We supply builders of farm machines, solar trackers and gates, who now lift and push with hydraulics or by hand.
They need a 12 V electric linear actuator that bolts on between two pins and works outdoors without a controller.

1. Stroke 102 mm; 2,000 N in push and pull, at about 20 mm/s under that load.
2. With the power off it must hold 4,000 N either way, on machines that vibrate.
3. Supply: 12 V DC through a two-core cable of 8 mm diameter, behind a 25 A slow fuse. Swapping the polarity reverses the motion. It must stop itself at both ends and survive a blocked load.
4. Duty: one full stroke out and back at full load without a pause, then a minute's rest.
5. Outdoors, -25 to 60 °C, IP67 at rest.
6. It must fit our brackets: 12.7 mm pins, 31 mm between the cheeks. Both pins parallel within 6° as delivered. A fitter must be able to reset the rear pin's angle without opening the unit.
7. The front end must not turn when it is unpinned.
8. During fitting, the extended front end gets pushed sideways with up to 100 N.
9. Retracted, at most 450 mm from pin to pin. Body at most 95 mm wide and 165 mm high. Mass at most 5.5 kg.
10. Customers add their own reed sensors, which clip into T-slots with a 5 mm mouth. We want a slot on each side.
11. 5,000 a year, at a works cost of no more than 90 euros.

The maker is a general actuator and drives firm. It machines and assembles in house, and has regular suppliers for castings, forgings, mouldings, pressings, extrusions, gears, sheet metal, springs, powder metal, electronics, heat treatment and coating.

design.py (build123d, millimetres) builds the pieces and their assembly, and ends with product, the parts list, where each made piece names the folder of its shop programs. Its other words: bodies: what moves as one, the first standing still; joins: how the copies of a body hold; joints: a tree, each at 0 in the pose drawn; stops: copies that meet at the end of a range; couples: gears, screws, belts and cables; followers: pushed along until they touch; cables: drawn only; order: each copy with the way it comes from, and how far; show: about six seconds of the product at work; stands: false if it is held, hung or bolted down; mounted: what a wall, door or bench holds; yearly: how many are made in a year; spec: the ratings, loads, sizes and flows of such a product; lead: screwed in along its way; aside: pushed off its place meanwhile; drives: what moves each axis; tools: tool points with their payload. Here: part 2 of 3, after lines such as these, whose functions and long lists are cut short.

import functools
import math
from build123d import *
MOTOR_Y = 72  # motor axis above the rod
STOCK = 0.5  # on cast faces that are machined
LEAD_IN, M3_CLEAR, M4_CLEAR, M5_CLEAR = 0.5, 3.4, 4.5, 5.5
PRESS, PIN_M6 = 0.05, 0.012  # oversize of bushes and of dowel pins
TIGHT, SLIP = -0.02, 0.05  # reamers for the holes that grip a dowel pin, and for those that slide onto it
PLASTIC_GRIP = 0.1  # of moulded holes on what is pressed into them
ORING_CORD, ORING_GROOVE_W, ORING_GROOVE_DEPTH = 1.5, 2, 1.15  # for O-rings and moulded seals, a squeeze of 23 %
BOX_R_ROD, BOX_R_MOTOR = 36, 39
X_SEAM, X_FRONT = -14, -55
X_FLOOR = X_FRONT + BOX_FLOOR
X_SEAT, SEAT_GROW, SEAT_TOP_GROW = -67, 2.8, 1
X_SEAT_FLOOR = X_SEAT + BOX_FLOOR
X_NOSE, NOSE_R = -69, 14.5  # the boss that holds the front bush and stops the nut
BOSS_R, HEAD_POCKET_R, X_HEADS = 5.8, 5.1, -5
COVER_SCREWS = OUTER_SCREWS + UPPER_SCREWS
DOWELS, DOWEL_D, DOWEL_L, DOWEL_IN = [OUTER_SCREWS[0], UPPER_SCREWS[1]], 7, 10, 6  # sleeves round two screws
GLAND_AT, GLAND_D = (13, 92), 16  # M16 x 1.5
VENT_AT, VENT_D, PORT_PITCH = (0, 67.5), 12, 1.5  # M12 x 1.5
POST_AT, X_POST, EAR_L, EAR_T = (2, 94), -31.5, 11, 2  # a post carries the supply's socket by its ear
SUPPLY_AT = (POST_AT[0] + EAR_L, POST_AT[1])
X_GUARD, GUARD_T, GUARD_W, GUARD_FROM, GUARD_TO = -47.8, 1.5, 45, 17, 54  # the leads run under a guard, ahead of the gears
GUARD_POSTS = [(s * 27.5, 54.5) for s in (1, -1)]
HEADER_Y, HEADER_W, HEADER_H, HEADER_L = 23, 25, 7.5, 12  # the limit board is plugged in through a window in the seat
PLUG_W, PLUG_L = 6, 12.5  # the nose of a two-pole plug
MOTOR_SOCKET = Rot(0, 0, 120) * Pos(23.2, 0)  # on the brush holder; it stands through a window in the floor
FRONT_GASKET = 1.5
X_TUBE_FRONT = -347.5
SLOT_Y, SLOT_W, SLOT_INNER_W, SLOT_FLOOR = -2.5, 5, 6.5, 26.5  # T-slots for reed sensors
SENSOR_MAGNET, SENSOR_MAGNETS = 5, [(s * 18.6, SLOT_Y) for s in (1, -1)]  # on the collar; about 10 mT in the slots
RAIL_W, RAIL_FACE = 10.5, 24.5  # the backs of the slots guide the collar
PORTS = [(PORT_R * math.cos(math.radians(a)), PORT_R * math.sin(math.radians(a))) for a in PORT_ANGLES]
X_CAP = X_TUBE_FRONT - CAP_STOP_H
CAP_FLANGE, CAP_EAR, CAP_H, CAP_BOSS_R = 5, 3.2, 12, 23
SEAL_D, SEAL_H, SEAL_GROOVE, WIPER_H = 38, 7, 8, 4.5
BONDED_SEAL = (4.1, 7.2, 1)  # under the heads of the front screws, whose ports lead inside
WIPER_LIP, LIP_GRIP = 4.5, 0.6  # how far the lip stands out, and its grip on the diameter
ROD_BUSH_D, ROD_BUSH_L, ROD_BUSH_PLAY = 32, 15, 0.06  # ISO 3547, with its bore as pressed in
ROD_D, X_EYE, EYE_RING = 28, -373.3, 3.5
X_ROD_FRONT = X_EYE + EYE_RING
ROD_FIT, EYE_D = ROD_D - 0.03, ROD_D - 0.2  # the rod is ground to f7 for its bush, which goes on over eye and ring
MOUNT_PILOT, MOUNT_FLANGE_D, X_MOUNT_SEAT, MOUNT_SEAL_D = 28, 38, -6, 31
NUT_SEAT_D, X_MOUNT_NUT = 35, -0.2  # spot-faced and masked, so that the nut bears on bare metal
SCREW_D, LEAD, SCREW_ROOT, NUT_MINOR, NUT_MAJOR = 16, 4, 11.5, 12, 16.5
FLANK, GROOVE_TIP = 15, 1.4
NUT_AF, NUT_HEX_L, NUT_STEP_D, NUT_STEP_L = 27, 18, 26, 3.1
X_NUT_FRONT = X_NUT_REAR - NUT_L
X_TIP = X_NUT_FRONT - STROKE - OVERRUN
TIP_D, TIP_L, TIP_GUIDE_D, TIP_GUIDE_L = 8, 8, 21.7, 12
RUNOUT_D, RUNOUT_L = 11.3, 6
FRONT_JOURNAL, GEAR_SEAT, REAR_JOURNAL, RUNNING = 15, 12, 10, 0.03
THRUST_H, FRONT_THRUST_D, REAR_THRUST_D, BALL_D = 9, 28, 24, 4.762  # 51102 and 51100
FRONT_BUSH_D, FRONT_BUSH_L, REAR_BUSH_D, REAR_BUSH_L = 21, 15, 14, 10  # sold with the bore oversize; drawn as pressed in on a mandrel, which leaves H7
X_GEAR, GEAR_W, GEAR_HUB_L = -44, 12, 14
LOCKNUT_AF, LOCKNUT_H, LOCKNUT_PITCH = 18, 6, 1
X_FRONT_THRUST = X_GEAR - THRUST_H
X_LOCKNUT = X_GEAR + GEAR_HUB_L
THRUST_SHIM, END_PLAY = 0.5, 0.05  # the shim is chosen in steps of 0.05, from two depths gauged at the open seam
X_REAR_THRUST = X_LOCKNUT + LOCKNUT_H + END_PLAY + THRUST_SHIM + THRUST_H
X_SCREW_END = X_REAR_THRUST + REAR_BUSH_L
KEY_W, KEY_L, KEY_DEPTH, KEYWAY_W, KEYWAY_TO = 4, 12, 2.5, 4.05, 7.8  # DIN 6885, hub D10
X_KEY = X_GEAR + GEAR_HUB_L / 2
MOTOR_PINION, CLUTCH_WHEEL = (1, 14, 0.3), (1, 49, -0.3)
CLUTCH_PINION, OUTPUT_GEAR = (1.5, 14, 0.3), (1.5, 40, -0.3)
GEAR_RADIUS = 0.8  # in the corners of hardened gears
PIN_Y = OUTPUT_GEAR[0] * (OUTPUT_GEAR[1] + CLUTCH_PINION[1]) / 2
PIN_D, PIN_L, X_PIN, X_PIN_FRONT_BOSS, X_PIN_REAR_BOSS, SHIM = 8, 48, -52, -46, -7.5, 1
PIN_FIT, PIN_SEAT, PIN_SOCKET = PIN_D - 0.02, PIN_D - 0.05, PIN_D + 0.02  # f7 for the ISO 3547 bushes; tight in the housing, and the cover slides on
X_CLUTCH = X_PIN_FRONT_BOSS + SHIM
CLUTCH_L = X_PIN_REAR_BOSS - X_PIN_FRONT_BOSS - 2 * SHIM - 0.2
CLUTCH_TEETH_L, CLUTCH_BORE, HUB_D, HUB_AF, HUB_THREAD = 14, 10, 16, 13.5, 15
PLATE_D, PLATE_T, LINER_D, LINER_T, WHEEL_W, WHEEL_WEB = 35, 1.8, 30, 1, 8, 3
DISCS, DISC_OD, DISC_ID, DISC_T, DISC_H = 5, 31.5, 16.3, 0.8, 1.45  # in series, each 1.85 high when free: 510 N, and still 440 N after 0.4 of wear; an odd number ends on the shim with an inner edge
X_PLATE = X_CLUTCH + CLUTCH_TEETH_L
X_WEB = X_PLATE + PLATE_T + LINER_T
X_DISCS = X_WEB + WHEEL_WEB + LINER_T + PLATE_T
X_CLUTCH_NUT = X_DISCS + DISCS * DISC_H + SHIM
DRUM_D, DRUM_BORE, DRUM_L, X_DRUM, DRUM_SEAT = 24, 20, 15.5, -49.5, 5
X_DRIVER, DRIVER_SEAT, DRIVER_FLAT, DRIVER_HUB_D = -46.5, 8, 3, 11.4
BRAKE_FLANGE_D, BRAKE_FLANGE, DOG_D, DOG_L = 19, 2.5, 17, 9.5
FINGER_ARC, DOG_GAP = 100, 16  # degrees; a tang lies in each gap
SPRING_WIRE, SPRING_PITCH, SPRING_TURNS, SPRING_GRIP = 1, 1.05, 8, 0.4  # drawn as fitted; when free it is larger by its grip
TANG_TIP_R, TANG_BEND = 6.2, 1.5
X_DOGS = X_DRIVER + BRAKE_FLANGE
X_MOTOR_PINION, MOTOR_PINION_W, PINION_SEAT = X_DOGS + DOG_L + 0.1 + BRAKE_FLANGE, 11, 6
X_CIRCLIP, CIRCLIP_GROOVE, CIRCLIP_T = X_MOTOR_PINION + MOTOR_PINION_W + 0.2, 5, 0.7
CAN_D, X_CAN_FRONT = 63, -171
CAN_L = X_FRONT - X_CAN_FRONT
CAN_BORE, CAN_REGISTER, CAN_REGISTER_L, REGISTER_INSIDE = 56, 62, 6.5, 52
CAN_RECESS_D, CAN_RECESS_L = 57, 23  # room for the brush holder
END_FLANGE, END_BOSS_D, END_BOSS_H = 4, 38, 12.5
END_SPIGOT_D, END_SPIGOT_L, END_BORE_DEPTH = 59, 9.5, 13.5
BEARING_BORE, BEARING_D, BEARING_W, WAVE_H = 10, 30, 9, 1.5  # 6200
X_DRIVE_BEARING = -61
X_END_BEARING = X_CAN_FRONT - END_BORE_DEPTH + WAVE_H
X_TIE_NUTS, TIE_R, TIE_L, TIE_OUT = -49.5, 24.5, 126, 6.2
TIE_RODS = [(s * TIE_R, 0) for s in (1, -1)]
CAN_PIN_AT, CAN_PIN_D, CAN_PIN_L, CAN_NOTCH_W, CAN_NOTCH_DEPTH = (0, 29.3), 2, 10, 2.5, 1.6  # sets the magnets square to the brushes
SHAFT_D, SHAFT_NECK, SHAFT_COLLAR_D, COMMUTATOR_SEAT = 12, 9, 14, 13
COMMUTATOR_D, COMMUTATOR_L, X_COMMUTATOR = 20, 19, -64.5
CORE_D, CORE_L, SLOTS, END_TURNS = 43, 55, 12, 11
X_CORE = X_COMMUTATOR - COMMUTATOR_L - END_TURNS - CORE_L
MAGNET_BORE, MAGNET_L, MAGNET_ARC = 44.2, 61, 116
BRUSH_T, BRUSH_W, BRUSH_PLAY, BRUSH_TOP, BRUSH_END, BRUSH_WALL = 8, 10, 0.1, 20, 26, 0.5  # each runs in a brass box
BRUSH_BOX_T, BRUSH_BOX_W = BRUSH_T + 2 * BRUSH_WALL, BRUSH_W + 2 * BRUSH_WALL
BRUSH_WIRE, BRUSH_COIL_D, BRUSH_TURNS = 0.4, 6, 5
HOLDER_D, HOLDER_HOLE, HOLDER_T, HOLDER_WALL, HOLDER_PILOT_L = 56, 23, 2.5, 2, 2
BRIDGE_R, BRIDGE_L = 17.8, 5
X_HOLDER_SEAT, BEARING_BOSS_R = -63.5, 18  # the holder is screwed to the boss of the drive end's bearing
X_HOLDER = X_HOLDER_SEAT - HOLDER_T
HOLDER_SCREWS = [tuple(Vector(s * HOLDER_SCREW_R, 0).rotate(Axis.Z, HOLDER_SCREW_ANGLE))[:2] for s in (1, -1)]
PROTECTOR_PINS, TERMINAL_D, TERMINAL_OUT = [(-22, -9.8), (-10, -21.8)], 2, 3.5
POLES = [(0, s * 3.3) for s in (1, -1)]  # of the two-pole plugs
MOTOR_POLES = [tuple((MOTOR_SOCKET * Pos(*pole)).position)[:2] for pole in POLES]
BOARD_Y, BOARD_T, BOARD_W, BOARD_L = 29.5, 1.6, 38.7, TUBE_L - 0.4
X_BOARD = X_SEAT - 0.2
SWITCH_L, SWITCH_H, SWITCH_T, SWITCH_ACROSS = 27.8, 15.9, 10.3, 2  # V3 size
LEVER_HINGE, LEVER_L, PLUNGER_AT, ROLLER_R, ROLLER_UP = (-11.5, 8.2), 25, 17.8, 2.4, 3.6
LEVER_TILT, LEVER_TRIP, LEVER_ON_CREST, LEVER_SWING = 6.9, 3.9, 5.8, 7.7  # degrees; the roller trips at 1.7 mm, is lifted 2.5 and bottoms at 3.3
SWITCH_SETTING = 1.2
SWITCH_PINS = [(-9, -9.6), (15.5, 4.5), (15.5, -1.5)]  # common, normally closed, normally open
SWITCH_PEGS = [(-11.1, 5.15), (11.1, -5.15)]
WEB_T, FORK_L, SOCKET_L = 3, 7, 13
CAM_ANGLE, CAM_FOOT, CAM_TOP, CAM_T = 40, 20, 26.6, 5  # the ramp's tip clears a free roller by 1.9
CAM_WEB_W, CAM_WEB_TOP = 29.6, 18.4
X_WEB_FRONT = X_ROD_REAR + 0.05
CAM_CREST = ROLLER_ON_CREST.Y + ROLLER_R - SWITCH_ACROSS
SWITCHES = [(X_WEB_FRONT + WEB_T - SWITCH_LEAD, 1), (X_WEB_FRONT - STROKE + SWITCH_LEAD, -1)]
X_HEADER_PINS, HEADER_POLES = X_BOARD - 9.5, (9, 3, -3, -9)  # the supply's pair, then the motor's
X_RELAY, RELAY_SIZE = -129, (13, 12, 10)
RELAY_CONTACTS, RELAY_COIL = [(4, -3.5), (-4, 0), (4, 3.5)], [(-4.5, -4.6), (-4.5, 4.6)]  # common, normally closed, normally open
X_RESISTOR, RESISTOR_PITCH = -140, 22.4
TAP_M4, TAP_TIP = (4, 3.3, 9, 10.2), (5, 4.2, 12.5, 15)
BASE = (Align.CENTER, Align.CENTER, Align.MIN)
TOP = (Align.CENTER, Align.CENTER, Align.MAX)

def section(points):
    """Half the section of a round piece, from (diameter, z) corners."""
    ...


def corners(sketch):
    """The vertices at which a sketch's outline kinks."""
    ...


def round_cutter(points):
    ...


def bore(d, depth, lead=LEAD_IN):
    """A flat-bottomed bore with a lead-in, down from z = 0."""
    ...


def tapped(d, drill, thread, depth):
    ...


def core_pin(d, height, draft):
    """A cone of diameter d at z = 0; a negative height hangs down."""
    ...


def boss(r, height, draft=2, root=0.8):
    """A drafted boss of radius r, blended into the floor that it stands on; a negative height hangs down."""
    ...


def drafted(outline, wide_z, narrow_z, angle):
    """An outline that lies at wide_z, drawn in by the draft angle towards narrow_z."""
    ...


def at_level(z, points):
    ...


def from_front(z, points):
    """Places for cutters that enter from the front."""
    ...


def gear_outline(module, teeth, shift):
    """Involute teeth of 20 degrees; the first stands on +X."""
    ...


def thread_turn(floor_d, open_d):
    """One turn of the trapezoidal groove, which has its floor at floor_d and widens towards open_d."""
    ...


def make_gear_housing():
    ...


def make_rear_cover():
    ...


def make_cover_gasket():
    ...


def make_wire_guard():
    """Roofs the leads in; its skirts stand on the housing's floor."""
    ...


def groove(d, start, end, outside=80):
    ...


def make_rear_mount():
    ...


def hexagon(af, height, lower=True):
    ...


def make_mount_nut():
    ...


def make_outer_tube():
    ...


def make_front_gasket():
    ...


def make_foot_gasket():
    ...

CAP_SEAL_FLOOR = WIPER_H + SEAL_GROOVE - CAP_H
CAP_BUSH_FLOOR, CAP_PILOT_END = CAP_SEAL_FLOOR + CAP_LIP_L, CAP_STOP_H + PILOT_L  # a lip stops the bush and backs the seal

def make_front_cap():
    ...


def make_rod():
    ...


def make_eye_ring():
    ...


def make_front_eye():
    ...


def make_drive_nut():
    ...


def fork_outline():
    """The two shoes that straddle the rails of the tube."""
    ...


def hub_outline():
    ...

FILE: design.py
def make_guide_collar():
    """Keeps the nut from turning, and carries a cam for each limit switch and a magnet for each sensor slot."""
    run, back = (CAM_T - 0.6) / math.tan(math.radians(CAM_ANGLE)), CAM_CREST + CAM_T
    with BuildPart() as collar:
        with BuildSketch():
            add(hub_outline())
            with Locations((0, SLOT_Y)):
                Rectangle(2 * RAIL_FACE - 3, RAIL_W + 5)
            add(fork_outline())
            post = Polygon((0, 0), (CAM_WEB_W / 2, 0), (CAM_WEB_W / 2, CAM_FOOT - back + CAM_WEB_W / 2), (back, CAM_FOOT), (back, CAM_TOP),
                           (CAM_CREST, CAM_TOP), (CAM_CREST, CAM_WEB_TOP), (0, CAM_WEB_TOP), align=None)
            mirror(post, Plane.YZ)
            Circle(NUT_STEP_D / 2 + 0.1, mode=Mode.SUBTRACT)
        extrude(amount=WEB_T)
        add(drafted(hub_outline(), WEB_T, WEB_T + SOCKET_L, 0.7))
        with BuildSketch(mode=Mode.PRIVATE) as socket:
            RegularPolygon(NUT_AF / 2 + 0.2, 6, major_radius=False)
        add(drafted(socket.sketch, WEB_T + SOCKET_L, WEB_T, 0.6), mode=Mode.SUBTRACT)
        for z, way in ((WEB_T, 1), (0, -1)):
            for fork in fork_outline().faces():
                add(drafted(fork, z, z + way * FORK_L, 0.7))
            for side in (1, -1):  # ramps
                with BuildSketch(Plane.XY.offset(z)):
                    with Locations((side * (back - CAM_T / 2), (CAM_FOOT + CAM_TOP) / 2)):
                        Rectangle(CAM_T, CAM_TOP - CAM_FOOT)
                with BuildSketch(Plane.XY.offset(z + way * run)):
                    with Locations((side * (back - 0.35), (CAM_FOOT + CAM_TOP) / 2)):
                        Rectangle(0.5, CAM_TOP - CAM_FOOT - 0.2)
                loft(ruled=True)
        with Locations(*SENSOR_MAGNETS):
            add(core_pin(SENSOR_MAGNET + 3.2, -SENSOR_MAGNET - LEAD_IN, 1))
        with Locations(*from_front(-SENSOR_MAGNET - LEAD_IN, SENSOR_MAGNETS)):
            add(bore(SENSOR_MAGNET - PLASTIC_GRIP, SENSOR_MAGNET + LEAD_IN, 0.3), mode=Mode.SUBTRACT)
    return collar.part


# The lead screw and what turns with it

X_THREAD_END = X_NOSE - RUNOUT_L
SCREW_FRONT = [(TIP_D - 1, X_TIP - TIP_L + 0.2), (TIP_D, X_TIP - TIP_L + 0.7), (TIP_D, X_TIP), (SCREW_D - 1, X_TIP), (SCREW_D, X_TIP + 0.5), (SCREW_D, X_THREAD_END)]
SCREW_REAR = [(REAR_JOURNAL - 1, X_SCREW_END), (REAR_JOURNAL - RUNNING, X_SCREW_END - 0.5), (REAR_JOURNAL - RUNNING, X_LOCKNUT + LOCKNUT_H - 0.3), (GEAR_SEAT - 1.4, X_LOCKNUT + LOCKNUT_H - 0.3),
              (GEAR_SEAT - 0.01, X_LOCKNUT + LOCKNUT_H - 1), (GEAR_SEAT - 0.01, X_GEAR), (FRONT_JOURNAL - 0.6, X_GEAR), (FRONT_JOURNAL - RUNNING, X_GEAR - 0.3), (FRONT_JOURNAL - RUNNING, X_NOSE)]


def make_lead_screw():
    with BuildPart() as screw:
        revolve(section([(0, SCREW_FRONT[0][1]), *SCREW_FRONT, (RUNOUT_D, X_THREAD_END), (RUNOUT_D, X_NOSE), *SCREW_REAR[::-1], (0, X_SCREW_END)]), Axis.Z)
        turn = thread_turn(SCREW_ROOT, SCREW_D + 0.4)
        for k in range(-1, math.ceil((X_THREAD_END - X_TIP + GROOVE_TIP) / LEAD)):
            with Locations((0, 0, X_TIP + k * LEAD)):
                add(turn, mode=Mode.SUBTRACT)
        with BuildSketch(Plane((0, GEAR_SEAT / 2 - KEY_DEPTH, X_KEY), x_dir=(0, 0, 1), z_dir=(0, 1, 0))):
            SlotOverall(KEY_L, KEY_W)
        extrude(amount=KEY_W, mode=Mode.SUBTRACT)
        with Locations(*from_front(SCREW_FRONT[0][1], [(0, 0)])):
            add(tapped(*TAP_TIP), mode=Mode.SUBTRACT)
    return screw.part


GUIDE_OUTSIDE = [(TIP_GUIDE_D - 1, TIP_GUIDE_L), (TIP_GUIDE_D, TIP_GUIDE_L - 0.5), (TIP_GUIDE_D, 1), (TIP_GUIDE_D - 2, 0)]
GUIDE_INSIDE = [(TIP_D + 1, TIP_GUIDE_L), (TIP_D + SLIP, TIP_GUIDE_L - 0.5), (TIP_D + SLIP, TIP_GUIDE_L - TIP_L), (M5_CLEAR, TIP_GUIDE_L - TIP_L)]


def make_tip_guide():
    """Centres the screw in the rod, and is the outer hard stop."""
    with BuildPart() as guide:
        revolve(section([*GUIDE_OUTSIDE[::-1], *GUIDE_INSIDE, (M5_CLEAR, 0)]), Axis.Z)
    return guide.part


GEAR_HUB_D, GEAR_HOLES, GEAR_HOLES_R, GEAR_HOLE_D = 23, 6, 18.5, 8


def make_output_gear():
    with BuildPart() as gear:
        extrude(gear_outline(*OUTPUT_GEAR), GEAR_W, dir=(0, 0, 1))
        with Locations((0, 0, GEAR_W)):
            add(boss(GEAR_HUB_D / 2, GEAR_HUB_L - GEAR_W, 0, GEAR_RADIUS))
        with Locations(*from_front(0, [(0, 0)])):
            add(bore(GEAR_SEAT, GEAR_HUB_L), mode=Mode.SUBTRACT)
        with PolarLocations(GEAR_HOLES_R, GEAR_HOLES):
            Hole(GEAR_HOLE_D / 2)
        Box(KEYWAY_TO, KEYWAY_W, GEAR_HUB_L, align=(Align.MIN, Align.CENTER, Align.MIN), mode=Mode.SUBTRACT)
    return gear.part


def make_screw_locknut():
    """Clamps the gear, and is the push bearing's seat: its faces are ground parallel."""
    with BuildPart() as nut:
        add(hexagon(LOCKNUT_AF, LOCKNUT_H))
        Hole(GEAR_SEAT / 2)
    return nut.part


# The compound gear with its slip clutch

HUB_SHOULDER = X_CLUTCH_NUT - X_CLUTCH - SHIM - 0.5
HUB_OUTSIDE = [(HUB_THREAD - 1.4, CLUTCH_L), (HUB_THREAD, CLUTCH_L - 0.7), (HUB_THREAD, HUB_SHOULDER), (HUB_D - 0.05, HUB_SHOULDER - 0.3), (HUB_D - 0.05, CLUTCH_TEETH_L)]


def make_clutch_pinion():
    with BuildPart() as pinion:
        extrude(gear_outline(*CLUTCH_PINION), CLUTCH_TEETH_L, dir=(0, 0, 1))
        revolve(section([(0, CLUTCH_L), *HUB_OUTSIDE, (0, CLUTCH_TEETH_L)]), Axis.Z)
        with Locations(*[(s * (HUB_AF / 2 + 2), 0, CLUTCH_TEETH_L) for s in (1, -1)]):
            Box(4, HUB_D, CLUTCH_L, align=BASE, mode=Mode.SUBTRACT)  # flats that drive the plates
        with Locations(*from_front(0, [(0, 0)]), (0, 0, CLUTCH_L)):
            add(bore(CLUTCH_BORE, CLUTCH_L), mode=Mode.SUBTRACT)
    return pinion.part


WHEEL_RECESS_D, WHEEL_RECESS = PLATE_D + 2, (WHEEL_W - WHEEL_WEB) / 2


def make_clutch_wheel():
    with BuildPart() as wheel:
        extrude(gear_outline(*CLUTCH_WHEEL), WHEEL_W, dir=(0, 0, 1))
        with BuildSketch(Plane.XZ):
            with Locations((0, 0), (0, WHEEL_W)):
                RectangleRounded(WHEEL_RECESS_D, 2 * WHEEL_RECESS, GEAR_RADIUS)
            split(bisect_by=Plane.YZ)
        revolve(axis=Axis.Z, mode=Mode.SUBTRACT)
        with Locations(*from_front(WHEEL_RECESS, [(0, 0)]), (0, 0, WHEEL_W - WHEEL_RECESS)):
            add(bore(HUB_D, WHEEL_WEB), mode=Mode.SUBTRACT)
    return wheel.part


def make_clutch_plate():
    with BuildPart() as plate:
        with BuildSketch() as eye:
            Circle(HUB_D / 2 + 0.05)
            Rectangle(HUB_AF + 0.1, 2 * HUB_D, mode=Mode.INTERSECT)
        eye_cutter = extrude(amount=PLATE_T, mode=Mode.PRIVATE)
        Cylinder(PLATE_D / 2, PLATE_T, align=BASE)
        add(eye_cutter, mode=Mode.SUBTRACT)
    return plate.part


def ring(inside, outside, height):
    with BuildPart() as piece:
        Cylinder(outside / 2, height, align=BASE)
        Hole(inside / 2)
    return piece.part


def make_clutch_liner():
    return ring(HUB_D + 0.2, LINER_D, LINER_T)


# The holding brake and the motor's pinion

def dog_outline(inside, arc, middle):
    """A piece of a ring, arc degrees long, centred on the angle middle."""
    ends = [Vector(1, 0).rotate(Axis.Z, middle + k * arc / 2) for k in (-1, 0, 1)]
    with BuildSketch() as outline:
        with BuildLine():
            inner, outer = (ThreePointArc(*[end * d / 2 for end in ends]) for d in (inside, DOG_D))
            Line(inner @ 0, outer @ 0)
            Line(inner @ 1, outer @ 1)
        make_face()
        fillet(outline.vertices(), 0.4)
    return outline.sketch


def make_motor_pinion():
    """Runs loose on the shaft; its finger takes the drive."""
    with BuildPart() as pinion:
        extrude(gear_outline(*MOTOR_PINION), MOTOR_PINION_W, dir=(0, 0, 1))
        Cylinder(BRAKE_FLANGE_D / 2, BRAKE_FLANGE, align=TOP)
        extrude(Pos(0, 0, -BRAKE_FLANGE) * dog_outline(DRIVER_HUB_D + 0.5, FINGER_ARC, 0), DOG_L - 0.1, dir=(0, 0, -1))
        Hole(PINION_SEAT / 2)
    return pinion.part


def make_brake_driver():
    with BuildPart() as driver:
        Cylinder(BRAKE_FLANGE_D / 2, BRAKE_FLANGE, align=TOP)
        Cylinder(DRIVER_HUB_D / 2, DOG_L, align=BASE)
        extrude(dog_outline(DRIVER_SEAT + 1, 360 - FINGER_ARC - 2 * DOG_GAP, 180), DOG_L, dir=(0, 0, 1))
        with BuildSketch() as eye:
            Circle(DRIVER_SEAT / 2 + SLIP)
            with Locations((DRIVER_FLAT + SLIP, 0)):
                Rectangle(2, DRIVER_SEAT, align=(Align.MIN, Align.CENTER), mode=Mode.SUBTRACT)
            fillet(corners(eye), 0.5)
        extrude(amount=DOG_L, both=True, mode=Mode.SUBTRACT)
    return driver.part


COIL_R = (DRUM_BORE - SPRING_WIRE) / 2
TANG_LEAD = math.degrees(math.asin(TANG_BEND / (COIL_R - TANG_BEND)))  # from a tang to where the coil begins
TANG_L = (COIL_R - TANG_BEND) * math.cos(math.radians(TANG_LEAD)) - TANG_TIP_R
COIL_START = (FINGER_ARC + DOG_GAP) / 2 + TANG_LEAD
COIL_ARC = 360 * SPRING_TURNS - 2 * COIL_START
COIL_RISE = SPRING_PITCH * COIL_ARC / 360


def tang_path():
    """From the coil's upper end to the tip of the tang that is bent inwards there."""
    with BuildLine() as tang:
        bend = JernArc((COIL_R, 0), (0, 1), TANG_BEND, 90 + TANG_LEAD)
        Line(bend @ 1, bend @ 1 + TANG_L * (bend % 1))
    return Location((0, 0, COIL_RISE / 2), (0, 0, -COIL_START)) * tang.wire()


def make_brake_spring():
    path = tang_path()
    with BuildPart() as spring:
        with BuildSketch(Plane(origin=path @ 0, z_dir=path % 0)):
            Circle(SPRING_WIRE / 2 - 0.01)
        tang = sweep(path=path)
        add(tang.rotate(Axis.X, 180))
        with BuildSketch(Plane.XZ):
            with Locations((COIL_R, 0)):
                SlotCenterToCenter(COIL_RISE, SPRING_WIRE, rotation=90)
        revolve(axis=Axis.Z)
    return spring.part


DRUM_OUTSIDE = [(DRUM_D - 0.6, 0), (DRUM_D + PRESS, 0.8), (DRUM_D + PRESS, DRUM_L)]
DRUM_MOUTH = [(DRUM_BORE + 1.2, DRUM_L), (DRUM_BORE, DRUM_L - 1)]


def make_brake_drum():
    """Knurled where it is pressed into the housing."""
    with BuildPart() as drum:
        revolve(section([*DRUM_OUTSIDE, *DRUM_MOUTH, (DRUM_BORE, 0)]), Axis.Z)
    return drum.part


# The motor

CAN_GROOVE = (CAN_REGISTER - 2 * ORING_GROOVE_DEPTH, CAN_L - 4.2, CAN_L - 4.2 + ORING_GROOVE_W)
CAN_FOOT = [(CAN_REGISTER - 1, CAN_L), (CAN_REGISTER - 0.05, CAN_L - 0.8), (CAN_REGISTER - 0.05, CAN_L - CAN_REGISTER_L - 0.1), (CAN_D, CAN_L - CAN_REGISTER_L - 0.1)]
CAN_MOUTH = [(END_SPIGOT_D + 0.8, 0), (END_SPIGOT_D, 1), (END_SPIGOT_D, END_SPIGOT_L + 0.5), (CAN_BORE, END_SPIGOT_L + 1.5)]
CAN_RECESS = [(CAN_RECESS_D, CAN_L), (CAN_RECESS_D, CAN_L - CAN_RECESS_L), (CAN_BORE, CAN_L - CAN_RECESS_L - 1)]


def make_motor_can():
    with BuildPart() as can:
        revolve(section([*CAN_RECESS[::-1], *CAN_FOOT, (CAN_D, 0.4), (CAN_D - 0.8, 0), *CAN_MOUTH]), Axis.Z)
        add(groove(*CAN_GROOVE), mode=Mode.SUBTRACT)
        with Locations((*CAN_PIN_AT, CAN_L)):
            Box(CAN_NOTCH_W, 8, CAN_NOTCH_DEPTH, align=TOP, mode=Mode.SUBTRACT)
    return can.part


END_GROOVE = (END_SPIGOT_D - 2 * ORING_GROOVE_DEPTH, 2.5, 2.5 + ORING_GROOVE_W)
END_SPIGOT = [(END_SPIGOT_D - 1, END_SPIGOT_L), (END_SPIGOT_D - 0.05, END_SPIGOT_L - 0.8), (END_SPIGOT_D - 0.05, 0)]
END_BORE = [(BEARING_D + 1, -0.5), (BEARING_D, -1), (BEARING_D, -END_BORE_DEPTH), (22, -END_BORE_DEPTH)]


@functools.cache
def motor_cap_casting():
    """The motor's end cap as it leaves the die."""
    top, foot = END_SPIGOT_L + STOCK, -END_FLANGE - END_BOSS_H
    with BuildPart() as casting:
        with BuildSketch(Plane.XZ) as half:
            Polygon((0, foot), (END_BOSS_D / 2 - 0.2, foot), (END_BOSS_D / 2 + 0.2, -END_FLANGE), (CAN_D / 2 - 0.25, -END_FLANGE), (CAN_D / 2, STOCK),
                    (END_SPIGOT_D / 2 + 0.7, STOCK), (END_SPIGOT_D / 2 + 0.4, top), (0, top), align=None)
            fillet(half.vertices().group_by(Axis.Y)[0].sort_by(Axis.X)[-1], 2)
            fillet(half.vertices().filter_by_position(Axis.Y, -END_FLANGE - 0.1, -END_FLANGE + 0.1), 1)
        revolve(axis=Axis.Z)
        with BuildSketch(mode=Mode.PRIVATE) as room:
            Circle(25.5)
            with Locations(*TIE_RODS):
                Circle(4.5, mode=Mode.SUBTRACT)
            fillet(corners(room), 1.6)
        add(drafted(room.sketch, top, -0.5, 3), mode=Mode.SUBTRACT)
        with Locations(*at_level(top, TIE_RODS)):
            add(core_pin(3.4, -8, 3.2), mode=Mode.SUBTRACT)
        add(round_cutter([(0, 0), (BEARING_D - 0.5, 0), (BEARING_D - 1.7, STOCK - END_BORE_DEPTH), (23, STOCK - END_BORE_DEPTH), (22.6, -END_BORE_DEPTH - 0.5), (0, -END_BORE_DEPTH - 0.5)]), mode=Mode.SUBTRACT)
    return casting.part


def make_motor_cap():
    with BuildPart() as cap:
        add(motor_cap_casting())
        add(round_cutter([(0, 12), (0, END_SPIGOT_L), *END_SPIGOT, (70, 0), (70, 12)]), mode=Mode.SUBTRACT)
        add(groove(*END_GROOVE), mode=Mode.SUBTRACT)
        add(round_cutter([(0, -0.5), *END_BORE, (0, -END_BORE_DEPTH)]), mode=Mode.SUBTRACT)
        with Locations(*at_level(END_SPIGOT_L, TIE_RODS)):
            add(tapped(*TAP_M4), mode=Mode.SUBTRACT)
    return cap.part


X_SHAFT_END, X_DRIVER_END = X_CIRCLIP + 2.5, X_DOGS + DOG_L - 0.2
SHAFT_FITS = (BEARING_BORE + 0.01, PINION_SEAT - RUNNING)  # ground
SHAFT_CAP_END = [(BEARING_BORE - 1, X_END_BEARING), (SHAFT_FITS[0], X_END_BEARING + 0.5), (SHAFT_FITS[0], X_END_BEARING + BEARING_W), (SHAFT_D - 0.6, X_END_BEARING + BEARING_W), (SHAFT_D - 0.2, X_END_BEARING + BEARING_W + 0.5)]
SHAFT_SEATS = [(SHAFT_D - 0.2, X_CORE - 1), (SHAFT_D + 0.02, X_CORE), (SHAFT_D + 0.02, X_CORE + CORE_L), (COMMUTATOR_SEAT - 0.1, X_CORE + CORE_L), (COMMUTATOR_SEAT - 0.1, X_COMMUTATOR - COMMUTATOR_L - 1),
               (COMMUTATOR_SEAT + 0.02, X_COMMUTATOR - COMMUTATOR_L), (COMMUTATOR_SEAT + 0.02, X_COMMUTATOR), (SHAFT_COLLAR_D, X_COMMUTATOR)]
SHAFT_DRIVE_END = [(PINION_SEAT - 0.8, X_SHAFT_END), (SHAFT_FITS[1], X_SHAFT_END - 0.4), (SHAFT_FITS[1], X_DRIVER_END), (DRIVER_SEAT - 0.8, X_DRIVER_END), (DRIVER_SEAT, X_DRIVER_END - 0.4), (DRIVER_SEAT, X_DRIVER),
                   (SHAFT_NECK, X_DRIVER), (SHAFT_NECK, X_DRIVE_BEARING + BEARING_W + 1.5), (SHAFT_FITS[0], X_DRIVE_BEARING + BEARING_W + 0.5), (SHAFT_FITS[0], X_DRIVE_BEARING), (SHAFT_COLLAR_D, X_DRIVE_BEARING)]
SHAFT_GROOVE = (CIRCLIP_GROOVE, X_CIRCLIP, X_CIRCLIP + CIRCLIP_T + 0.05)


def make_motor_shaft():
    """Core and commutator each have a knurled seat and a shoulder; a flat turns the brake's driver."""
    with BuildPart() as shaft:
        revolve(section([(0, X_END_BEARING), *SHAFT_CAP_END, *SHAFT_SEATS, *SHAFT_DRIVE_END[::-1], (0, X_SHAFT_END)]), Axis.Z)
        add(groove(*SHAFT_GROOVE), mode=Mode.SUBTRACT)
        with Locations((DRIVER_FLAT, 0, X_DRIVER)):
            Box(2, DRIVER_SEAT, X_DRIVER_END - X_DRIVER, align=(Align.MIN, Align.CENTER, Align.MIN), mode=Mode.SUBTRACT)
    return shaft.part


def bridge_windows():
    """The room for a brush box under each bridge, which the mould reaches through the plate."""
    reach, draft = BRUSH_BOX_W - PLASTIC_GRIP / 2, 1
    grow = 2 * (reach + HOLDER_T) * math.tan(math.radians(draft))
    with BuildSketch() as windows:
        with Locations((0, BRIDGE_R), (0, -BRIDGE_R)):
            Rectangle(BRUSH_BOX_T - PLASTIC_GRIP + grow, BRIDGE_L + 0.4)
    return [drafted(window, HOLDER_T, -reach, draft) for window in windows.faces()]

def make_brush_holder():
    """Each brush box is pressed under a bridge, against an end post; a ring centres the plate in the bearing's seat."""
    with BuildPart() as holder:
        with BuildSketch():
            Circle(HOLDER_D / 2)
            with Locations(*[(x + math.copysign(3, x), y) for x, y in TIE_RODS]):
                SlotCenterToCenter(6, 5, mode=Mode.SUBTRACT)
        extrude(amount=HOLDER_T, dir=(0, 0, 1))
        with Locations((0, 0, HOLDER_T)):
            Cylinder(BEARING_D / 2 - 0.1, HOLDER_PILOT_L, align=BASE)
        chamfer(holder.faces().sort_by(Axis.Z)[-1].edges(), LEAD_IN)
        Hole(HOLDER_HOLE / 2)
        with BuildSketch():
            with Locations((0, BRIDGE_R), (0, -BRIDGE_R)):
                Rectangle(BRUSH_BOX_T + 2 * HOLDER_WALL + 0.6, BRIDGE_L)
        extrude(amount=-BRUSH_BOX_W - HOLDER_WALL, taper=1)
        add(bridge_windows(), mode=Mode.SUBTRACT)
        with BuildSketch():
            Circle(HOLDER_D / 2 - 0.1)
            Rectangle(BRUSH_BOX_T + 2 * HOLDER_WALL, HOLDER_D, mode=Mode.INTERSECT)
            Rectangle(BRUSH_BOX_T, 2 * BRUSH_END, mode=Mode.SUBTRACT)
            Rectangle(HOLDER_D, 2 * BRUSH_END - 3, mode=Mode.SUBTRACT)
        extrude(amount=-BRUSH_BOX_W, taper=0.6)
        for places, d in ((PROTECTOR_PINS, TERMINAL_D + 0.3), (MOTOR_POLES, TERMINAL_D - PLASTIC_GRIP / 2), (HOLDER_SCREWS, M3_CLEAR)):
            with Locations(*places):
                Cylinder(d / 2, HOLDER_T, align=BASE, mode=Mode.SUBTRACT)
    return holder.part


def board_place(x, across):
    """Where a station and a distance across lie on the limit board, whose X runs rearwards."""
    return x - X_BOARD, across


def switch_holes(features):
    return [board_place(x + way * along, way * (SWITCH_ACROSS - across)) for x, way in SWITCHES for along, across in features]


PIN_SLOT, PEG_SLOT = ((w, w + 2 * SWITCH_SETTING) for w in (1.8, 3))
HEADER_DRILL, CONTACT_DRILL, COIL_DRILL, RESISTOR_DRILL = 2.4, 1.8, 1, 1.2
HEADER_HOLES = [board_place(X_HEADER_PINS, across) for across in HEADER_POLES]
CONTACT_HOLES, COIL_HOLES = ([board_place(X_RELAY + along, across) for along, across in pins] for pins in (RELAY_CONTACTS, RELAY_COIL))
RESISTOR_HOLES = [board_place(X_RESISTOR - k * RESISTOR_PITCH, 0) for k in (0, 1)]


def make_limit_board():
    with BuildPart() as board:
        with BuildSketch():
            Rectangle(BOARD_L, BOARD_W, align=(Align.MAX, Align.CENTER))
            for features, (width, length) in ((SWITCH_PINS, PIN_SLOT), (SWITCH_PEGS, PEG_SLOT)):
                with Locations(*switch_holes(features)):
                    SlotOverall(length, width, rotation=90, mode=Mode.SUBTRACT)
            for places, d in ((HEADER_HOLES, HEADER_DRILL), (CONTACT_HOLES, CONTACT_DRILL), (COIL_HOLES, COIL_DRILL), (RESISTOR_HOLES, RESISTOR_DRILL)):
                with Locations(*places):
                    Circle(d / 2, mode=Mode.SUBTRACT)
        extrude(amount=BOARD_T)
    return board.part


# Bought parts

def slot_outline():
    """One winding slot of the armature, on +X."""
    with BuildSketch() as slot:
        Polygon((10.5, -1.2), (19.4, -3.6), (19.4, 3.6), (10.5, 1.2), align=None)
        fillet(slot.vertices(), 0.9)
    return slot.sketch


def make_armature_core():
    with BuildPart() as core:
        with BuildSketch():
            Circle(CORE_D / 2)
            Circle(SHAFT_D / 2, mode=Mode.SUBTRACT)
            with PolarLocations(0, SLOTS):
                add(slot_outline(), mode=Mode.SUBTRACT)
            with PolarLocations(CORE_D / 2 - 1, SLOTS):
                Rectangle(3, 2, mode=Mode.SUBTRACT)
        extrude(amount=CORE_L)
    return core.part


def make_armature_winding():
    with BuildPart() as winding:
        with BuildSketch():
            with PolarLocations(0, SLOTS):
                add(offset(slot_outline(), -0.3, mode=Mode.PRIVATE))
        extrude(amount=CORE_L)
        with BuildSketch(Plane.XZ) as turns:
            with Locations((14, -END_TURNS / 2), (14, CORE_L + END_TURNS / 2)):
                Rectangle(11.5, END_TURNS)
            fillet(turns.vertices().group_by(Axis.Y)[0] + turns.vertices().group_by(Axis.Y)[-1], 3.5)
        revolve(axis=Axis.Z)
    return winding.part


def make_commutator():
    with BuildPart() as commutator:
        revolve(section([(COMMUTATOR_SEAT, 0), (COMMUTATOR_D - 1, 0), (COMMUTATOR_D, 0.5), (COMMUTATOR_D, COMMUTATOR_L - 2.5), (25, COMMUTATOR_L - 2.5), (25, COMMUTATOR_L), (COMMUTATOR_SEAT, COMMUTATOR_L)]), Axis.Z)
        with PolarLocations(COMMUTATOR_D / 2 + 1, SLOTS, start_angle=180 / SLOTS):
            Box(4, 0.6, COMMUTATOR_L, align=BASE, mode=Mode.SUBTRACT)
    return commutator.part


def make_magnet():
    with BuildPart() as magnet:
        revolve(section([(MAGNET_BORE, 0), (CAN_BORE - 0.1, 0), (CAN_BORE - 0.1, MAGNET_L), (MAGNET_BORE, MAGNET_L)]), Axis.Z, MAGNET_ARC)
    return magnet.part


def make_brush_carbon():
    with BuildPart() as carbon:
        Box(BRUSH_T - BRUSH_PLAY, BRUSH_TOP, BRUSH_W - BRUSH_PLAY, align=(Align.CENTER, Align.MIN, Align.CENTER))
        Hole(COMMUTATOR_D / 2)
    return carbon.part


def make_brush_spring():
    """As fitted, 5.5 long; 18 long when free, at 0.24 N/mm it presses the brush with 3 N, which is 38 kPa."""
    rise = BRUSH_END - BRUSH_WALL - BRUSH_TOP - BRUSH_WIRE
    with BuildPart() as spring:
        with BuildLine():
            coil = Helix(rise / BRUSH_TURNS, rise, BRUSH_COIL_D / 2, center=(0, 0, BRUSH_WIRE / 2))
        with BuildSketch(Plane(origin=coil @ 0, z_dir=coil % 0)):
            Circle(BRUSH_WIRE / 2)
        sweep(is_frenet=True)
    return spring.part


def make_brush_cap():
    """Closes the box; the copper pigtail runs from it inside the spring."""
    with BuildPart() as cap:
        Cylinder(0.9, BRUSH_END - BRUSH_TOP, align=BASE)
        with Locations((0, 0, BRUSH_END - BRUSH_TOP)):
            Box(BRUSH_BOX_T, BRUSH_BOX_W, BRUSH_WALL, align=TOP)
    return cap.part


def make_brush_box():
    with BuildPart() as box:
        with BuildSketch(Plane.XZ.offset(BRUSH_WALL - BRUSH_END)):
            Rectangle(BRUSH_BOX_T, BRUSH_BOX_W)
            Rectangle(BRUSH_T, BRUSH_W, mode=Mode.SUBTRACT)
        extrude(amount=BRUSH_END - BRUSH_WALL - HOLDER_HOLE / 2)
    return box.part


def make_protector():
    """Lies between the brush holder's plate and the housing's floor; its two pins stand through the plate."""
    first, second = (Vector(pin) for pin in PROTECTOR_PINS)
    with BuildPart() as protector:
        with BuildSketch():
            SlotCenterPoint((first + second) / 2, first, 4)
        extrude(amount=X_FRONT - STOCK - X_HOLDER_SEAT - 0.2)
        with Locations(*PROTECTOR_PINS):
            Cylinder(TERMINAL_D / 2, HOLDER_T + TERMINAL_OUT, align=TOP)
    return protector.part


def make_relay():
    """Hangs under the board."""
    with BuildPart() as relay:
        Box(*RELAY_SIZE, align=TOP)
        for pins, hole in ((RELAY_CONTACTS, CONTACT_DRILL), (RELAY_COIL, COIL_DRILL)):
            with Locations(*pins):
                Cylinder(hole / 2 - 0.1, BOARD_T + 1.2, align=BASE)
    return relay.part


def make_switch_body():
    with BuildPart() as body:
        Box(SWITCH_L, SWITCH_H, SWITCH_T, align=BASE)
        fillet(body.edges().filter_by(Axis.Z), 1)
        with Locations(*[(*LEVER_HINGE, z) for z in (1.2, SWITCH_T - 1.2)]):
            Box(3, 2, 2.4)  # ears for the lever's pin
        with Locations((*LEVER_HINGE, SWITCH_T / 2)):
            Cylinder(0.8, SWITCH_T - 2, mode=Mode.SUBTRACT)
        with Locations(Location((LEVER_HINGE[0] + PLUNGER_AT, SWITCH_H / 2, SWITCH_T / 2), (90, 0, 0))):
            Cylinder(2, 12, mode=Mode.SUBTRACT)
        with Locations(*SWITCH_PEGS):
            Cylinder(PEG_SLOT[0] / 2 - 0.05, BOARD_T, align=TOP)
        with Locations(*at_level(0, SWITCH_PINS)):
            Box(3.6, 3.6, 2, align=BASE)
            Box(1.6, 0.6, BOARD_T + 1.2, align=TOP)
    return body.part


def make_switch_lever():
    """Built about its hinge, with the roller and the plunger."""
    with BuildPart() as lever:
        Cylinder(0.7, SWITCH_T - 2.2)
        with Locations((LEVER_L / 2, 0.65)):
            Box(LEVER_L, 0.5, 4.4)
        with Locations(*[(LEVER_L, 2.1, z) for z in (-1.95, 1.95)]):
            Box(3, 3.4, 0.5)
        with Locations((LEVER_L, ROLLER_UP)):
            Cylinder(ROLLER_R, 3.2)
            Cylinder(0.8, 5)
        with Locations(Location((PLUNGER_AT, 0.5), (90, 0, 0))):
            Cylinder(1.5, 4, align=BASE)
    return lever.part


SOCKET_H, SOCKET_FLOOR, WIRE_SLEEVE, MATED_H = 8, 2, 2.5, 12.5
X_MOTOR_SOCKET = X_FLOOR - SOCKET_H
HEADER_MOUTH, BOARD_PLUG_L = 7, 8


def plug_outline(grow):
    """Keyed by two cut corners."""
    with BuildSketch() as outline:
        Rectangle(PLUG_W + 2 * grow, PLUG_L + 2 * grow)
        chamfer(outline.vertices().group_by(Axis.Y)[-1], 1.6)
    return outline.sketch


def make_supply_socket():
    with BuildPart() as socket:
        extrude(plug_outline(1), SOCKET_H, dir=(0, 0, 1))
        with BuildSketch():
            with Locations((-EAR_L / 2, 0)):
                SlotCenterToCenter(EAR_L, 7)
            with Locations((-EAR_L, 0)):
                Circle(3.2 / 2, mode=Mode.SUBTRACT)
        extrude(amount=EAR_T)
        extrude(Pos(0, 0, SOCKET_FLOOR) * plug_outline(0.05), SOCKET_H, dir=(0, 0, 1), mode=Mode.SUBTRACT)
        with Locations(*POLES):
            Cylinder(1.9, WIRE_SLEEVE, align=TOP)
    return socket.part


def make_motor_socket():
    """Its two barbed pins are pressed through the brush holder's plate."""
    stem = X_MOTOR_SOCKET - X_HOLDER_SEAT
    with BuildPart() as socket:
        extrude(Pos(0, 0, -stem) * plug_outline(1), stem + SOCKET_H, dir=(0, 0, 1))
        extrude(Pos(0, 0, SOCKET_FLOOR) * plug_outline(0.05), SOCKET_H, dir=(0, 0, 1), mode=Mode.SUBTRACT)
        with Locations(*at_level(-stem, POLES)):
            Cylinder(TERMINAL_D / 2, HOLDER_T + TERMINAL_OUT, align=TOP)
    return socket.part


def make_plug():
    with BuildPart() as plug:
        extrude(Pos(0, 0, SOCKET_FLOOR) * plug_outline(0), SOCKET_H - SOCKET_FLOOR, dir=(0, 0, 1))
        extrude(Pos(0, 0, SOCKET_H) * plug_outline(1), MATED_H - SOCKET_H, dir=(0, 0, 1))
    return plug.part


def board_plug_outline(grow):
    """Keyed by two cut corners."""
    with BuildSketch() as outline:
        Rectangle(HEADER_W - 2 + 2 * grow, HEADER_H - 2 + 2 * grow)
        chamfer(outline.vertices().group_by(Axis.Y)[0], 1.4)
    return outline.sketch


def make_board_header():
    """Hangs under the board's rear edge, with its mouth on z = 0."""
    top = BOARD_Y - HEADER_Y
    with BuildPart() as header:
        with Locations((0, top)):
            Box(HEADER_W, top + HEADER_H / 2, HEADER_L, align=(Align.CENTER, Align.MAX, Align.MAX))
        extrude(board_plug_outline(0.05), HEADER_MOUTH, dir=(0, 0, -1), mode=Mode.SUBTRACT)
        with Locations(*[Location((across, top, X_HEADER_PINS - X_BOARD), (-90, 0, 0)) for across in HEADER_POLES]):
            Cylinder(HEADER_DRILL / 2 - 0.1, BOARD_T + 1.2, align=BASE)
    return header.part


def make_board_plug():
    with BuildPart() as plug:
        with BuildSketch():
            RectangleRounded(HEADER_W, HEADER_H, 2)
        extrude(amount=BOARD_PLUG_L)
        extrude(board_plug_outline(0), HEADER_MOUTH, dir=(0, 0, -1))
    return plug.part


GLAND_CORD, GLAND_GROOVE = 1, 0.78  # the O-ring under the hexagon


def make_gland_body():
    with BuildPart() as body:
        add(hexagon(20, 3.3, lower=False))
        revolve(section([(0, -6), (GLAND_D - 1.4, -6), (GLAND_D, -5.3), (GLAND_D, 1), (17.5, 1), (17.5, 8.4), (GLAND_D - 0.9, 8.4), (GLAND_D - 0.9, 13), (0, 13)]), Axis.Z)
        add(groove(GLAND_D, 3.3, 4.2), mode=Mode.SUBTRACT)
        add(groove(GLAND_D, 0, GLAND_GROOVE, GLAND_D + 2.7 * GLAND_CORD), mode=Mode.SUBTRACT)
        add(round_cutter([(0, -6), (10, -6), (10, 5), (12.2, 5), (12.2, 13), (0, 13)]), mode=Mode.SUBTRACT)
    return body.part


def make_gland_seal():
    return round_cutter([(8, 5), (12.1, 5), (12.1, 14), (10.2, 17.6), (8, 17.6)])


def make_gland_nut():
    with BuildPart() as nut:
        with BuildSketch(Plane.XZ) as dome:
            Polygon((0, 9), (9, 9), (9, 18.2), (0, 18.2), align=None)
            fillet(dome.vertices().group_by(Axis.Y)[-1].sort_by(Axis.X)[-1], 3)
        revolve(axis=Axis.Z)
        with Locations((0, 0, 8.6)):
            add(hexagon(18.6, 3.6))
        add(round_cutter([(0, 8), (GLAND_D - 0.8, 8), (GLAND_D - 0.8, 13.2), (12.2, 14.1), (10.3, 17.7), (10.3, 19), (0, 19)]), mode=Mode.SUBTRACT)
    return nut.part


def make_breather():
    with BuildPart() as vent:
        with Locations((0, 0, 0.6)):
            add(hexagon(15, 4.6))
        revolve(section([(0, -6), (VENT_D - 1.4, -6), (VENT_D, -5.3), (VENT_D, 0), (14.4, 0), (14.4, 0.6), (0, 0.6)]), Axis.Z)
        with Locations((0, 0, 3.8)):
            Cylinder(3, 10, align=TOP, mode=Mode.SUBTRACT)
        with Locations((0, 0, 3)):
            with PolarLocations(5, 6, start_angle=30):
                Cylinder(0.8, 6, rotation=(0, 90, 0), mode=Mode.SUBTRACT)
    return vent.part


def make_rod_seal():
    """As fitted; each lip stands out 0.6 when free, a squeeze of 19 %."""
    return round_cutter([(33, 3.9), (31, SEAL_H), (ROD_D + 1.2, SEAL_H), (ROD_D, 5.7), (ROD_D + 0.5, 2.8), (ROD_D + 0.3, 0), (SEAL_D - 0.3, 0), (SEAL_D - 0.5, 2.8), (SEAL_D, 5.7), (SEAL_D - 1.2, SEAL_H), (35, SEAL_H)])


def make_wiper():
    return round_cutter([(ROD_D + 1.5, WIPER_H), (SEAL_D + LIP_GRIP, WIPER_H), (SEAL_D + LIP_GRIP, 0), (36.5, 0), (35, 1.5 - WIPER_LIP), (31, -WIPER_LIP), (ROD_D - LIP_GRIP, -WIPER_LIP), (ROD_D - LIP_GRIP, 1 - WIPER_LIP), (ROD_D + 1.5, -1)])


def o_ring(groove_d, cord=ORING_CORD):
    with BuildPart() as seal:
        Torus((groove_d + cord) / 2, cord / 2)
    return seal.part


def thrust_washer(inside, outside, pitch_d):
    with BuildPart() as washer:
        add(ring(inside, outside, (THRUST_H - 0.55 * BALL_D) / 2))
        fillet(washer.edges().filter_by(GeomType.CIRCLE).group_by(Axis.Z)[0], 0.3)
        with Locations((0, 0, THRUST_H / 2 + 0.075)):
            Torus(pitch_d / 2, 0.52 * BALL_D, mode=Mode.SUBTRACT)
    return washer.part


def thrust_bearing(inside, outside, count):
    """Housing washer, caged balls and shaft washer; the first stands on z = 0."""
    pitch_d = (inside + outside) / 2
    with BuildPart() as balls:
        Cylinder(pitch_d / 2 + 0.58 * BALL_D, 0.35 * BALL_D)
        Hole(pitch_d / 2 - 0.58 * BALL_D)
        with PolarLocations(pitch_d / 2, count):
            Sphere(BALL_D / 2)
    return thrust_washer(inside + 1, outside, pitch_d), Pos(0, 0, THRUST_H / 2) * balls.part, Location((0, 0, THRUST_H), (180, 0, 0)) * thrust_washer(inside, outside - 0.2, pitch_d)


def bush(inside, outside, length, lead=0.4):
    with BuildPart() as piece:
        add(ring(inside, outside, length))
        chamfer(piece.edges().filter_by(GeomType.CIRCLE), lead)
    return piece.part


def make_gear_pin():
    with BuildPart() as pin:
        Cylinder(PIN_FIT / 2, PIN_L, align=BASE)
        chamfer(pin.edges().filter_by(GeomType.CIRCLE), 0.6, 0.16, reference=pin.faces().filter_by(GeomType.CYLINDER)[0])
    return pin.part


def make_sensor_magnet():
    with BuildPart() as magnet:
        Cylinder(SENSOR_MAGNET / 2, SENSOR_MAGNET, align=BASE)
        chamfer(magnet.edges().filter_by(GeomType.CIRCLE), 0.2)
    return magnet.part


def make_spring_pin():
    with BuildPart() as pin:
        Cylinder(CAN_PIN_D / 2, CAN_PIN_L, align=BASE)
        chamfer(pin.edges().filter_by(GeomType.CIRCLE), 0.45, 0.2, reference=pin.faces().filter_by(GeomType.CYLINDER)[0])
        Hole(CAN_PIN_D / 2 - 0.4)
        Box(0.24, CAN_PIN_D, CAN_PIN_L, align=(Align.CENTER, Align.MAX, Align.MIN), mode=Mode.SUBTRACT)
    return pin.part


def make_circlip():
    """DIN 6799, open towards +X."""
    with BuildPart() as clip:
        add(ring(CIRCLIP_GROOVE, 11, CIRCLIP_T))
        Box(11, 4.1, CIRCLIP_T, align=(Align.MIN, Align.CENTER, Align.MIN), mode=Mode.SUBTRACT)
    return clip.part


def make_key():
    with BuildPart() as key:
        with BuildSketch():
            SlotOverall(KEY_L, KEY_W)
        extrude(amount=KEY_W)
    return key.part


def make_disc_spring():
    """As fitted; the inner edge stands on z = 0."""
    return round_cutter([(DISC_ID, 0), (DISC_OD, DISC_H - DISC_T), (DISC_OD, DISC_H), (DISC_ID, DISC_T)])


def make_clutch_nut():
    with BuildPart() as nut:
        revolve(section([(HUB_THREAD, 0), (21, 0), (25, 1.2), (25, 5), (HUB_THREAD, 5)]), Axis.Z)
        with PolarLocations(25 / 2, 4):
            Box(4, 4, 5, align=BASE, mode=Mode.SUBTRACT)
    return nut.part


def make_tie_rod():
    return round_cutter([(0, 0), (4, 0), (4, 0.5 - TIE_L), (3.1, -TIE_L), (0, -TIE_L)])


def make_tie_nut():
    with BuildPart() as nut:
        add(hexagon(7, 3.2))
        revolve(section([(0, 3.2), (6.6, 3.2), (5.6, 5), (0, 5)]), Axis.Z)
        Hole(4 / 2)
    return nut.part


def make_wave_washer():
    """As fitted; 3 high when free, it preloads both motor bearings."""
    sheet, turns = 0.4, [math.radians(10 * k) for k in range(36)]
    wave = (WAVE_H - sheet) / 2
    rims = [Edge.make_spline([(d / 2 * math.cos(a), d / 2 * math.sin(a), wave + wave * math.cos(3 * a)) for a in turns], periodic=True) for d in (24.7, 29.6)]
    with BuildPart() as washer:
        extrude(Face.make_surface_from_curves(*rims), amount=sheet, dir=(0, 0, 1))
    return washer.part


def cap_screw(d, length):
    """ISO 4762."""
    head, key = {3: (5.5, 2.5), 4: (7, 3), 5: (8.5, 4)}[d]
    with BuildPart() as screw:
        revolve(section([(0, -length), (0.76 * d, -length), (d, 0.12 * d - length), (d, 0), (head, 0), (head, 0.9 * d), (head - 0.2 * d, d), (0, d)]), Axis.Z)
        with BuildSketch(Plane.XY.offset(d)):
            RegularPolygon(key / 2, 6, major_radius=False)
        extrude(amount=-0.55 * d, mode=Mode.SUBTRACT)
    return screw.part


# Assembly

AXIS_H = BOX_R_ROD
FLIP = Rot(0, 180, 0)
LEVERS_PRESSED = (LEVER_ON_CREST, 0)
X_BRUSHES = X_HOLDER - BRUSH_BOX_W / 2


def spot(x, across=0, up=0):
    return [x, across, AXIS_H + up]


def at(x, across=0, up=0, turn=0):
    return Location(Plane(spot(x, across, up), x_dir=(0, 1, 0), z_dir=(1, 0, 0))) * Rot(0, 0, turn)


def switch_at(x, way):
    return Location(spot(x, way * SWITCH_ACROSS, BOARD_Y), (180, 0, 90 - 90 * way))


def lever_at(switch, pressed):
    return switch_at(*switch) * Location((*LEVER_HINGE, SWITCH_T / 2), (0, 0, LEVER_TILT - pressed))


def brush_at(turn):
    return at(X_BRUSHES, 0, MOTOR_Y, turn)


if __name__ == "__main__":
    m3x8, m4x6, m4x16, m5x12, m5x40 = (cap_screw(*size) for size in ((3, 8), (4, 6), (4, 16), (5, 12), (5, 40)))
    pull_housing_washer, pull_balls, pull_shaft_washer = thrust_bearing(FRONT_JOURNAL, FRONT_THRUST_D, 12)
    push_housing_washer, push_balls, push_shaft_washer = thrust_bearing(REAR_JOURNAL, REAR_THRUST_D, 10)
    plate, liner, disc, shim = make_clutch_plate(), make_clutch_liner(), make_disc_spring(), ring(PIN_D + 0.1, 14, SHIM)
    tie_rod, tie_nut, plug, bonded_seal = make_tie_rod(), make_tie_nut(), make_plug(), ring(*BONDED_SEAL)
    sensor_magnet, brush_box = make_sensor_magnet(), make_brush_box()
    inner_ring, outer_ring = ring(BEARING_BORE, 16.4, BEARING_W), ring(17, BEARING_D, BEARING_W)
    magnet, carbon, brush_spring, brush_cap = make_magnet(), make_brush_carbon(), make_brush_spring(), make_brush_cap()
    switch, lever, cover_dowel, gear_bush = make_switch_body(), make_switch_lever(), bush(5.3, DOWEL_D + PIN_M6, DOWEL_L, 0.3), bush(PIN_FIT + RUNNING, CLUTCH_BORE + PRESS, 12, 0.2)
    assembly = Compound(children=[
        at(0) * make_gear_housing(),  # Gear housing-1
        at(X_SEAM + ORING_GROOVE_DEPTH / 2) * make_cover_gasket(),  # Cover gasket-1
        at(0) * make_rear_cover(),  # Rear cover-1
        *[at(X_HEADS, *p) * m5x40 for p in COVER_SCREWS],  # Cover screw
        *[at(X_SEAM - DOWEL_IN, *p) * cover_dowel for p in DOWELS],  # Cover dowel
        at(0) * make_rear_mount(),  # Rear mount-1
        at(X_MOUNT_SEAT + ORING_GROOVE_DEPTH / 2) * o_ring(MOUNT_SEAL_D),  # Mount O-ring-1
        at(X_MOUNT_NUT, turn=-18) * make_mount_nut(),  # Mount nut-1
        at(0, *GLAND_AT, -22) * make_gland_body(),  # Gland body-1
        at(GLAND_GROOVE / 2, *GLAND_AT) * o_ring(GLAND_D, GLAND_CORD),  # Gland O-ring-1
        at(0, *GLAND_AT) * make_gland_seal(),  # Gland seal-1
        at(0, *GLAND_AT, -22) * make_gland_nut(),  # Gland nut-1
        at(0, *VENT_AT, -15) * make_breather(),  # Breather-1
        at(X_MOTOR_SOCKET, 0, MOTOR_Y) * MOTOR_SOCKET * make_motor_socket(),  # Motor socket-1
        at(X_MOTOR_SOCKET, 0, MOTOR_Y) * MOTOR_SOCKET * plug,  # Motor plug-1
        at(X_POST, *SUPPLY_AT) * make_supply_socket(),  # Supply socket-1
        at(X_POST, *SUPPLY_AT) * plug,  # Supply plug-1
        at(X_POST + EAR_T, *POST_AT) * m3x8,  # Socket screw-1
        at(X_GUARD) * make_wire_guard(),  # Wire guard-1
        *[at(X_GUARD + GUARD_T, *p) * m4x6 for p in GUARD_POSTS],  # Guard screw
        at(X_SEAT + ORING_GROOVE_DEPTH / 2) * make_foot_gasket(),  # Foot gasket-1
        at(X_TUBE_FRONT) * make_outer_tube(),  # Outer tube-1
        *[at(X_SEAT_FLOOR, *p) * m4x16 for p in PORTS],  # Tube screw
        *[at(X_CAP - CAP_FLANGE - BONDED_SEAL[2], *p) * FLIP * m4x16 for p in PORTS],  # Tube screw
        *[at(X_CAP - CAP_FLANGE, *p) * FLIP * bonded_seal for p in PORTS],  # Screw seal
        at((X_CAP + X_TUBE_FRONT - FRONT_GASKET) / 2) * make_front_gasket(),  # Front gasket-1
        at(X_CAP) * make_front_cap(),  # Front cap-1
        at(X_CAP + CAP_BUSH_FLOOR) * bush(ROD_FIT + ROD_BUSH_PLAY, ROD_BUSH_D + PRESS, ROD_BUSH_L),  # Rod bush-1
        at(X_CAP + CAP_SEAL_FLOOR - (SEAL_GROOVE - SEAL_H) / 2) * FLIP * make_rod_seal(),  # Rod seal-1
        at(X_CAP - CAP_H) * make_wiper(),  # Wiper-1
        Location(spot(X_BOARD, 0, BOARD_Y)) * make_limit_board(),  # Limit board-1
        *[switch_at(*place) * switch for place in SWITCHES],  # Limit switch
        *[lever_at(place, pressed) * lever for place, pressed in zip(SWITCHES, LEVERS_PRESSED)],  # Switch lever
        Location(spot(X_RELAY, 0, BOARD_Y)) * make_relay(),  # Limit relay-1
        at(X_BOARD, 0, HEADER_Y) * make_board_header(),  # Board header-1
        at(X_BOARD, 0, HEADER_Y) * make_board_plug(),  # Board plug-1
        at(X_ROD_FRONT) * make_rod(),  # Rod-1
        at(X_EYE) * make_eye_ring(),  # Eye ring-1
        at(X_EYE) * make_front_eye(),  # Front eye-1
        at(X_NUT_FRONT) * make_drive_nut(),  # Drive nut-1
        at(X_WEB_FRONT) * make_guide_collar(),  # Guide collar-1
        *[at(X_WEB_FRONT - SENSOR_MAGNET, *p) * sensor_magnet for p in SENSOR_MAGNETS],  # Sensor magnet
        at(0) * make_lead_screw(),  # Lead screw-1
        at(X_TIP - TIP_GUIDE_L) * make_tip_guide(),  # Tip guide-1
        at(X_TIP - TIP_GUIDE_L) * FLIP * m5x12,  # Tip screw-1
        at(X_NOSE + 0.5) * bush(FRONT_JOURNAL, FRONT_BUSH_D + PRESS, FRONT_BUSH_L),  # Front bush-1
        at(X_FRONT_THRUST) * pull_housing_washer,  # Pull bearing housing washer-1
        at(X_FRONT_THRUST) * pull_balls,  # Pull bearing balls-1
        at(X_FRONT_THRUST) * pull_shaft_washer,  # Pull bearing shaft washer-1
        Location(spot(X_KEY, 0, GEAR_SEAT / 2 - KEY_DEPTH)) * make_key(),  # Key-1
        at(X_GEAR, turn=90) * make_output_gear(),  # Output gear-1
        at(X_LOCKNUT) * make_screw_locknut(),  # Screw locknut-1
        at(X_REAR_THRUST - THRUST_H - THRUST_SHIM) * ring(REAR_JOURNAL + 0.1, 18, THRUST_SHIM),  # Thrust shim-1
        at(X_REAR_THRUST) * FLIP * push_shaft_washer,  # Push bearing shaft washer-1
        at(X_REAR_THRUST) * FLIP * push_balls,  # Push bearing balls-1
        at(X_REAR_THRUST) * FLIP * push_housing_washer,  # Push bearing housing washer-1
        at(X_REAR_THRUST + 0.5) * bush(REAR_JOURNAL, REAR_BUSH_D + PRESS, REAR_BUSH_L),  # Rear bush-1
        at(X_PIN, 0, PIN_Y) * make_gear_pin(),  # Gear pin-1
        *[at(x, 0, PIN_Y) * shim for x in (X_PIN_FRONT_BOSS, X_PIN_REAR_BOSS - SHIM)],  # Gear shim
        at(X_CLUTCH, 0, PIN_Y) * make_clutch_pinion(),  # Clutch pinion-1
        *[at(x, 0, PIN_Y) * gear_bush for x in (X_CLUTCH + 0.3, X_CLUTCH + CLUTCH_L - 12.3)],  # Gear bush
        *[at(x, 0, PIN_Y) * plate for x in (X_PLATE, X_DISCS - PLATE_T)],  # Clutch plate
        *[at(x, 0, PIN_Y) * liner for x in (X_WEB - LINER_T, X_WEB + WHEEL_WEB)],  # Clutch liner
        at(X_WEB - WHEEL_RECESS, 0, PIN_Y, 90) * make_clutch_wheel(),  # Clutch wheel-1
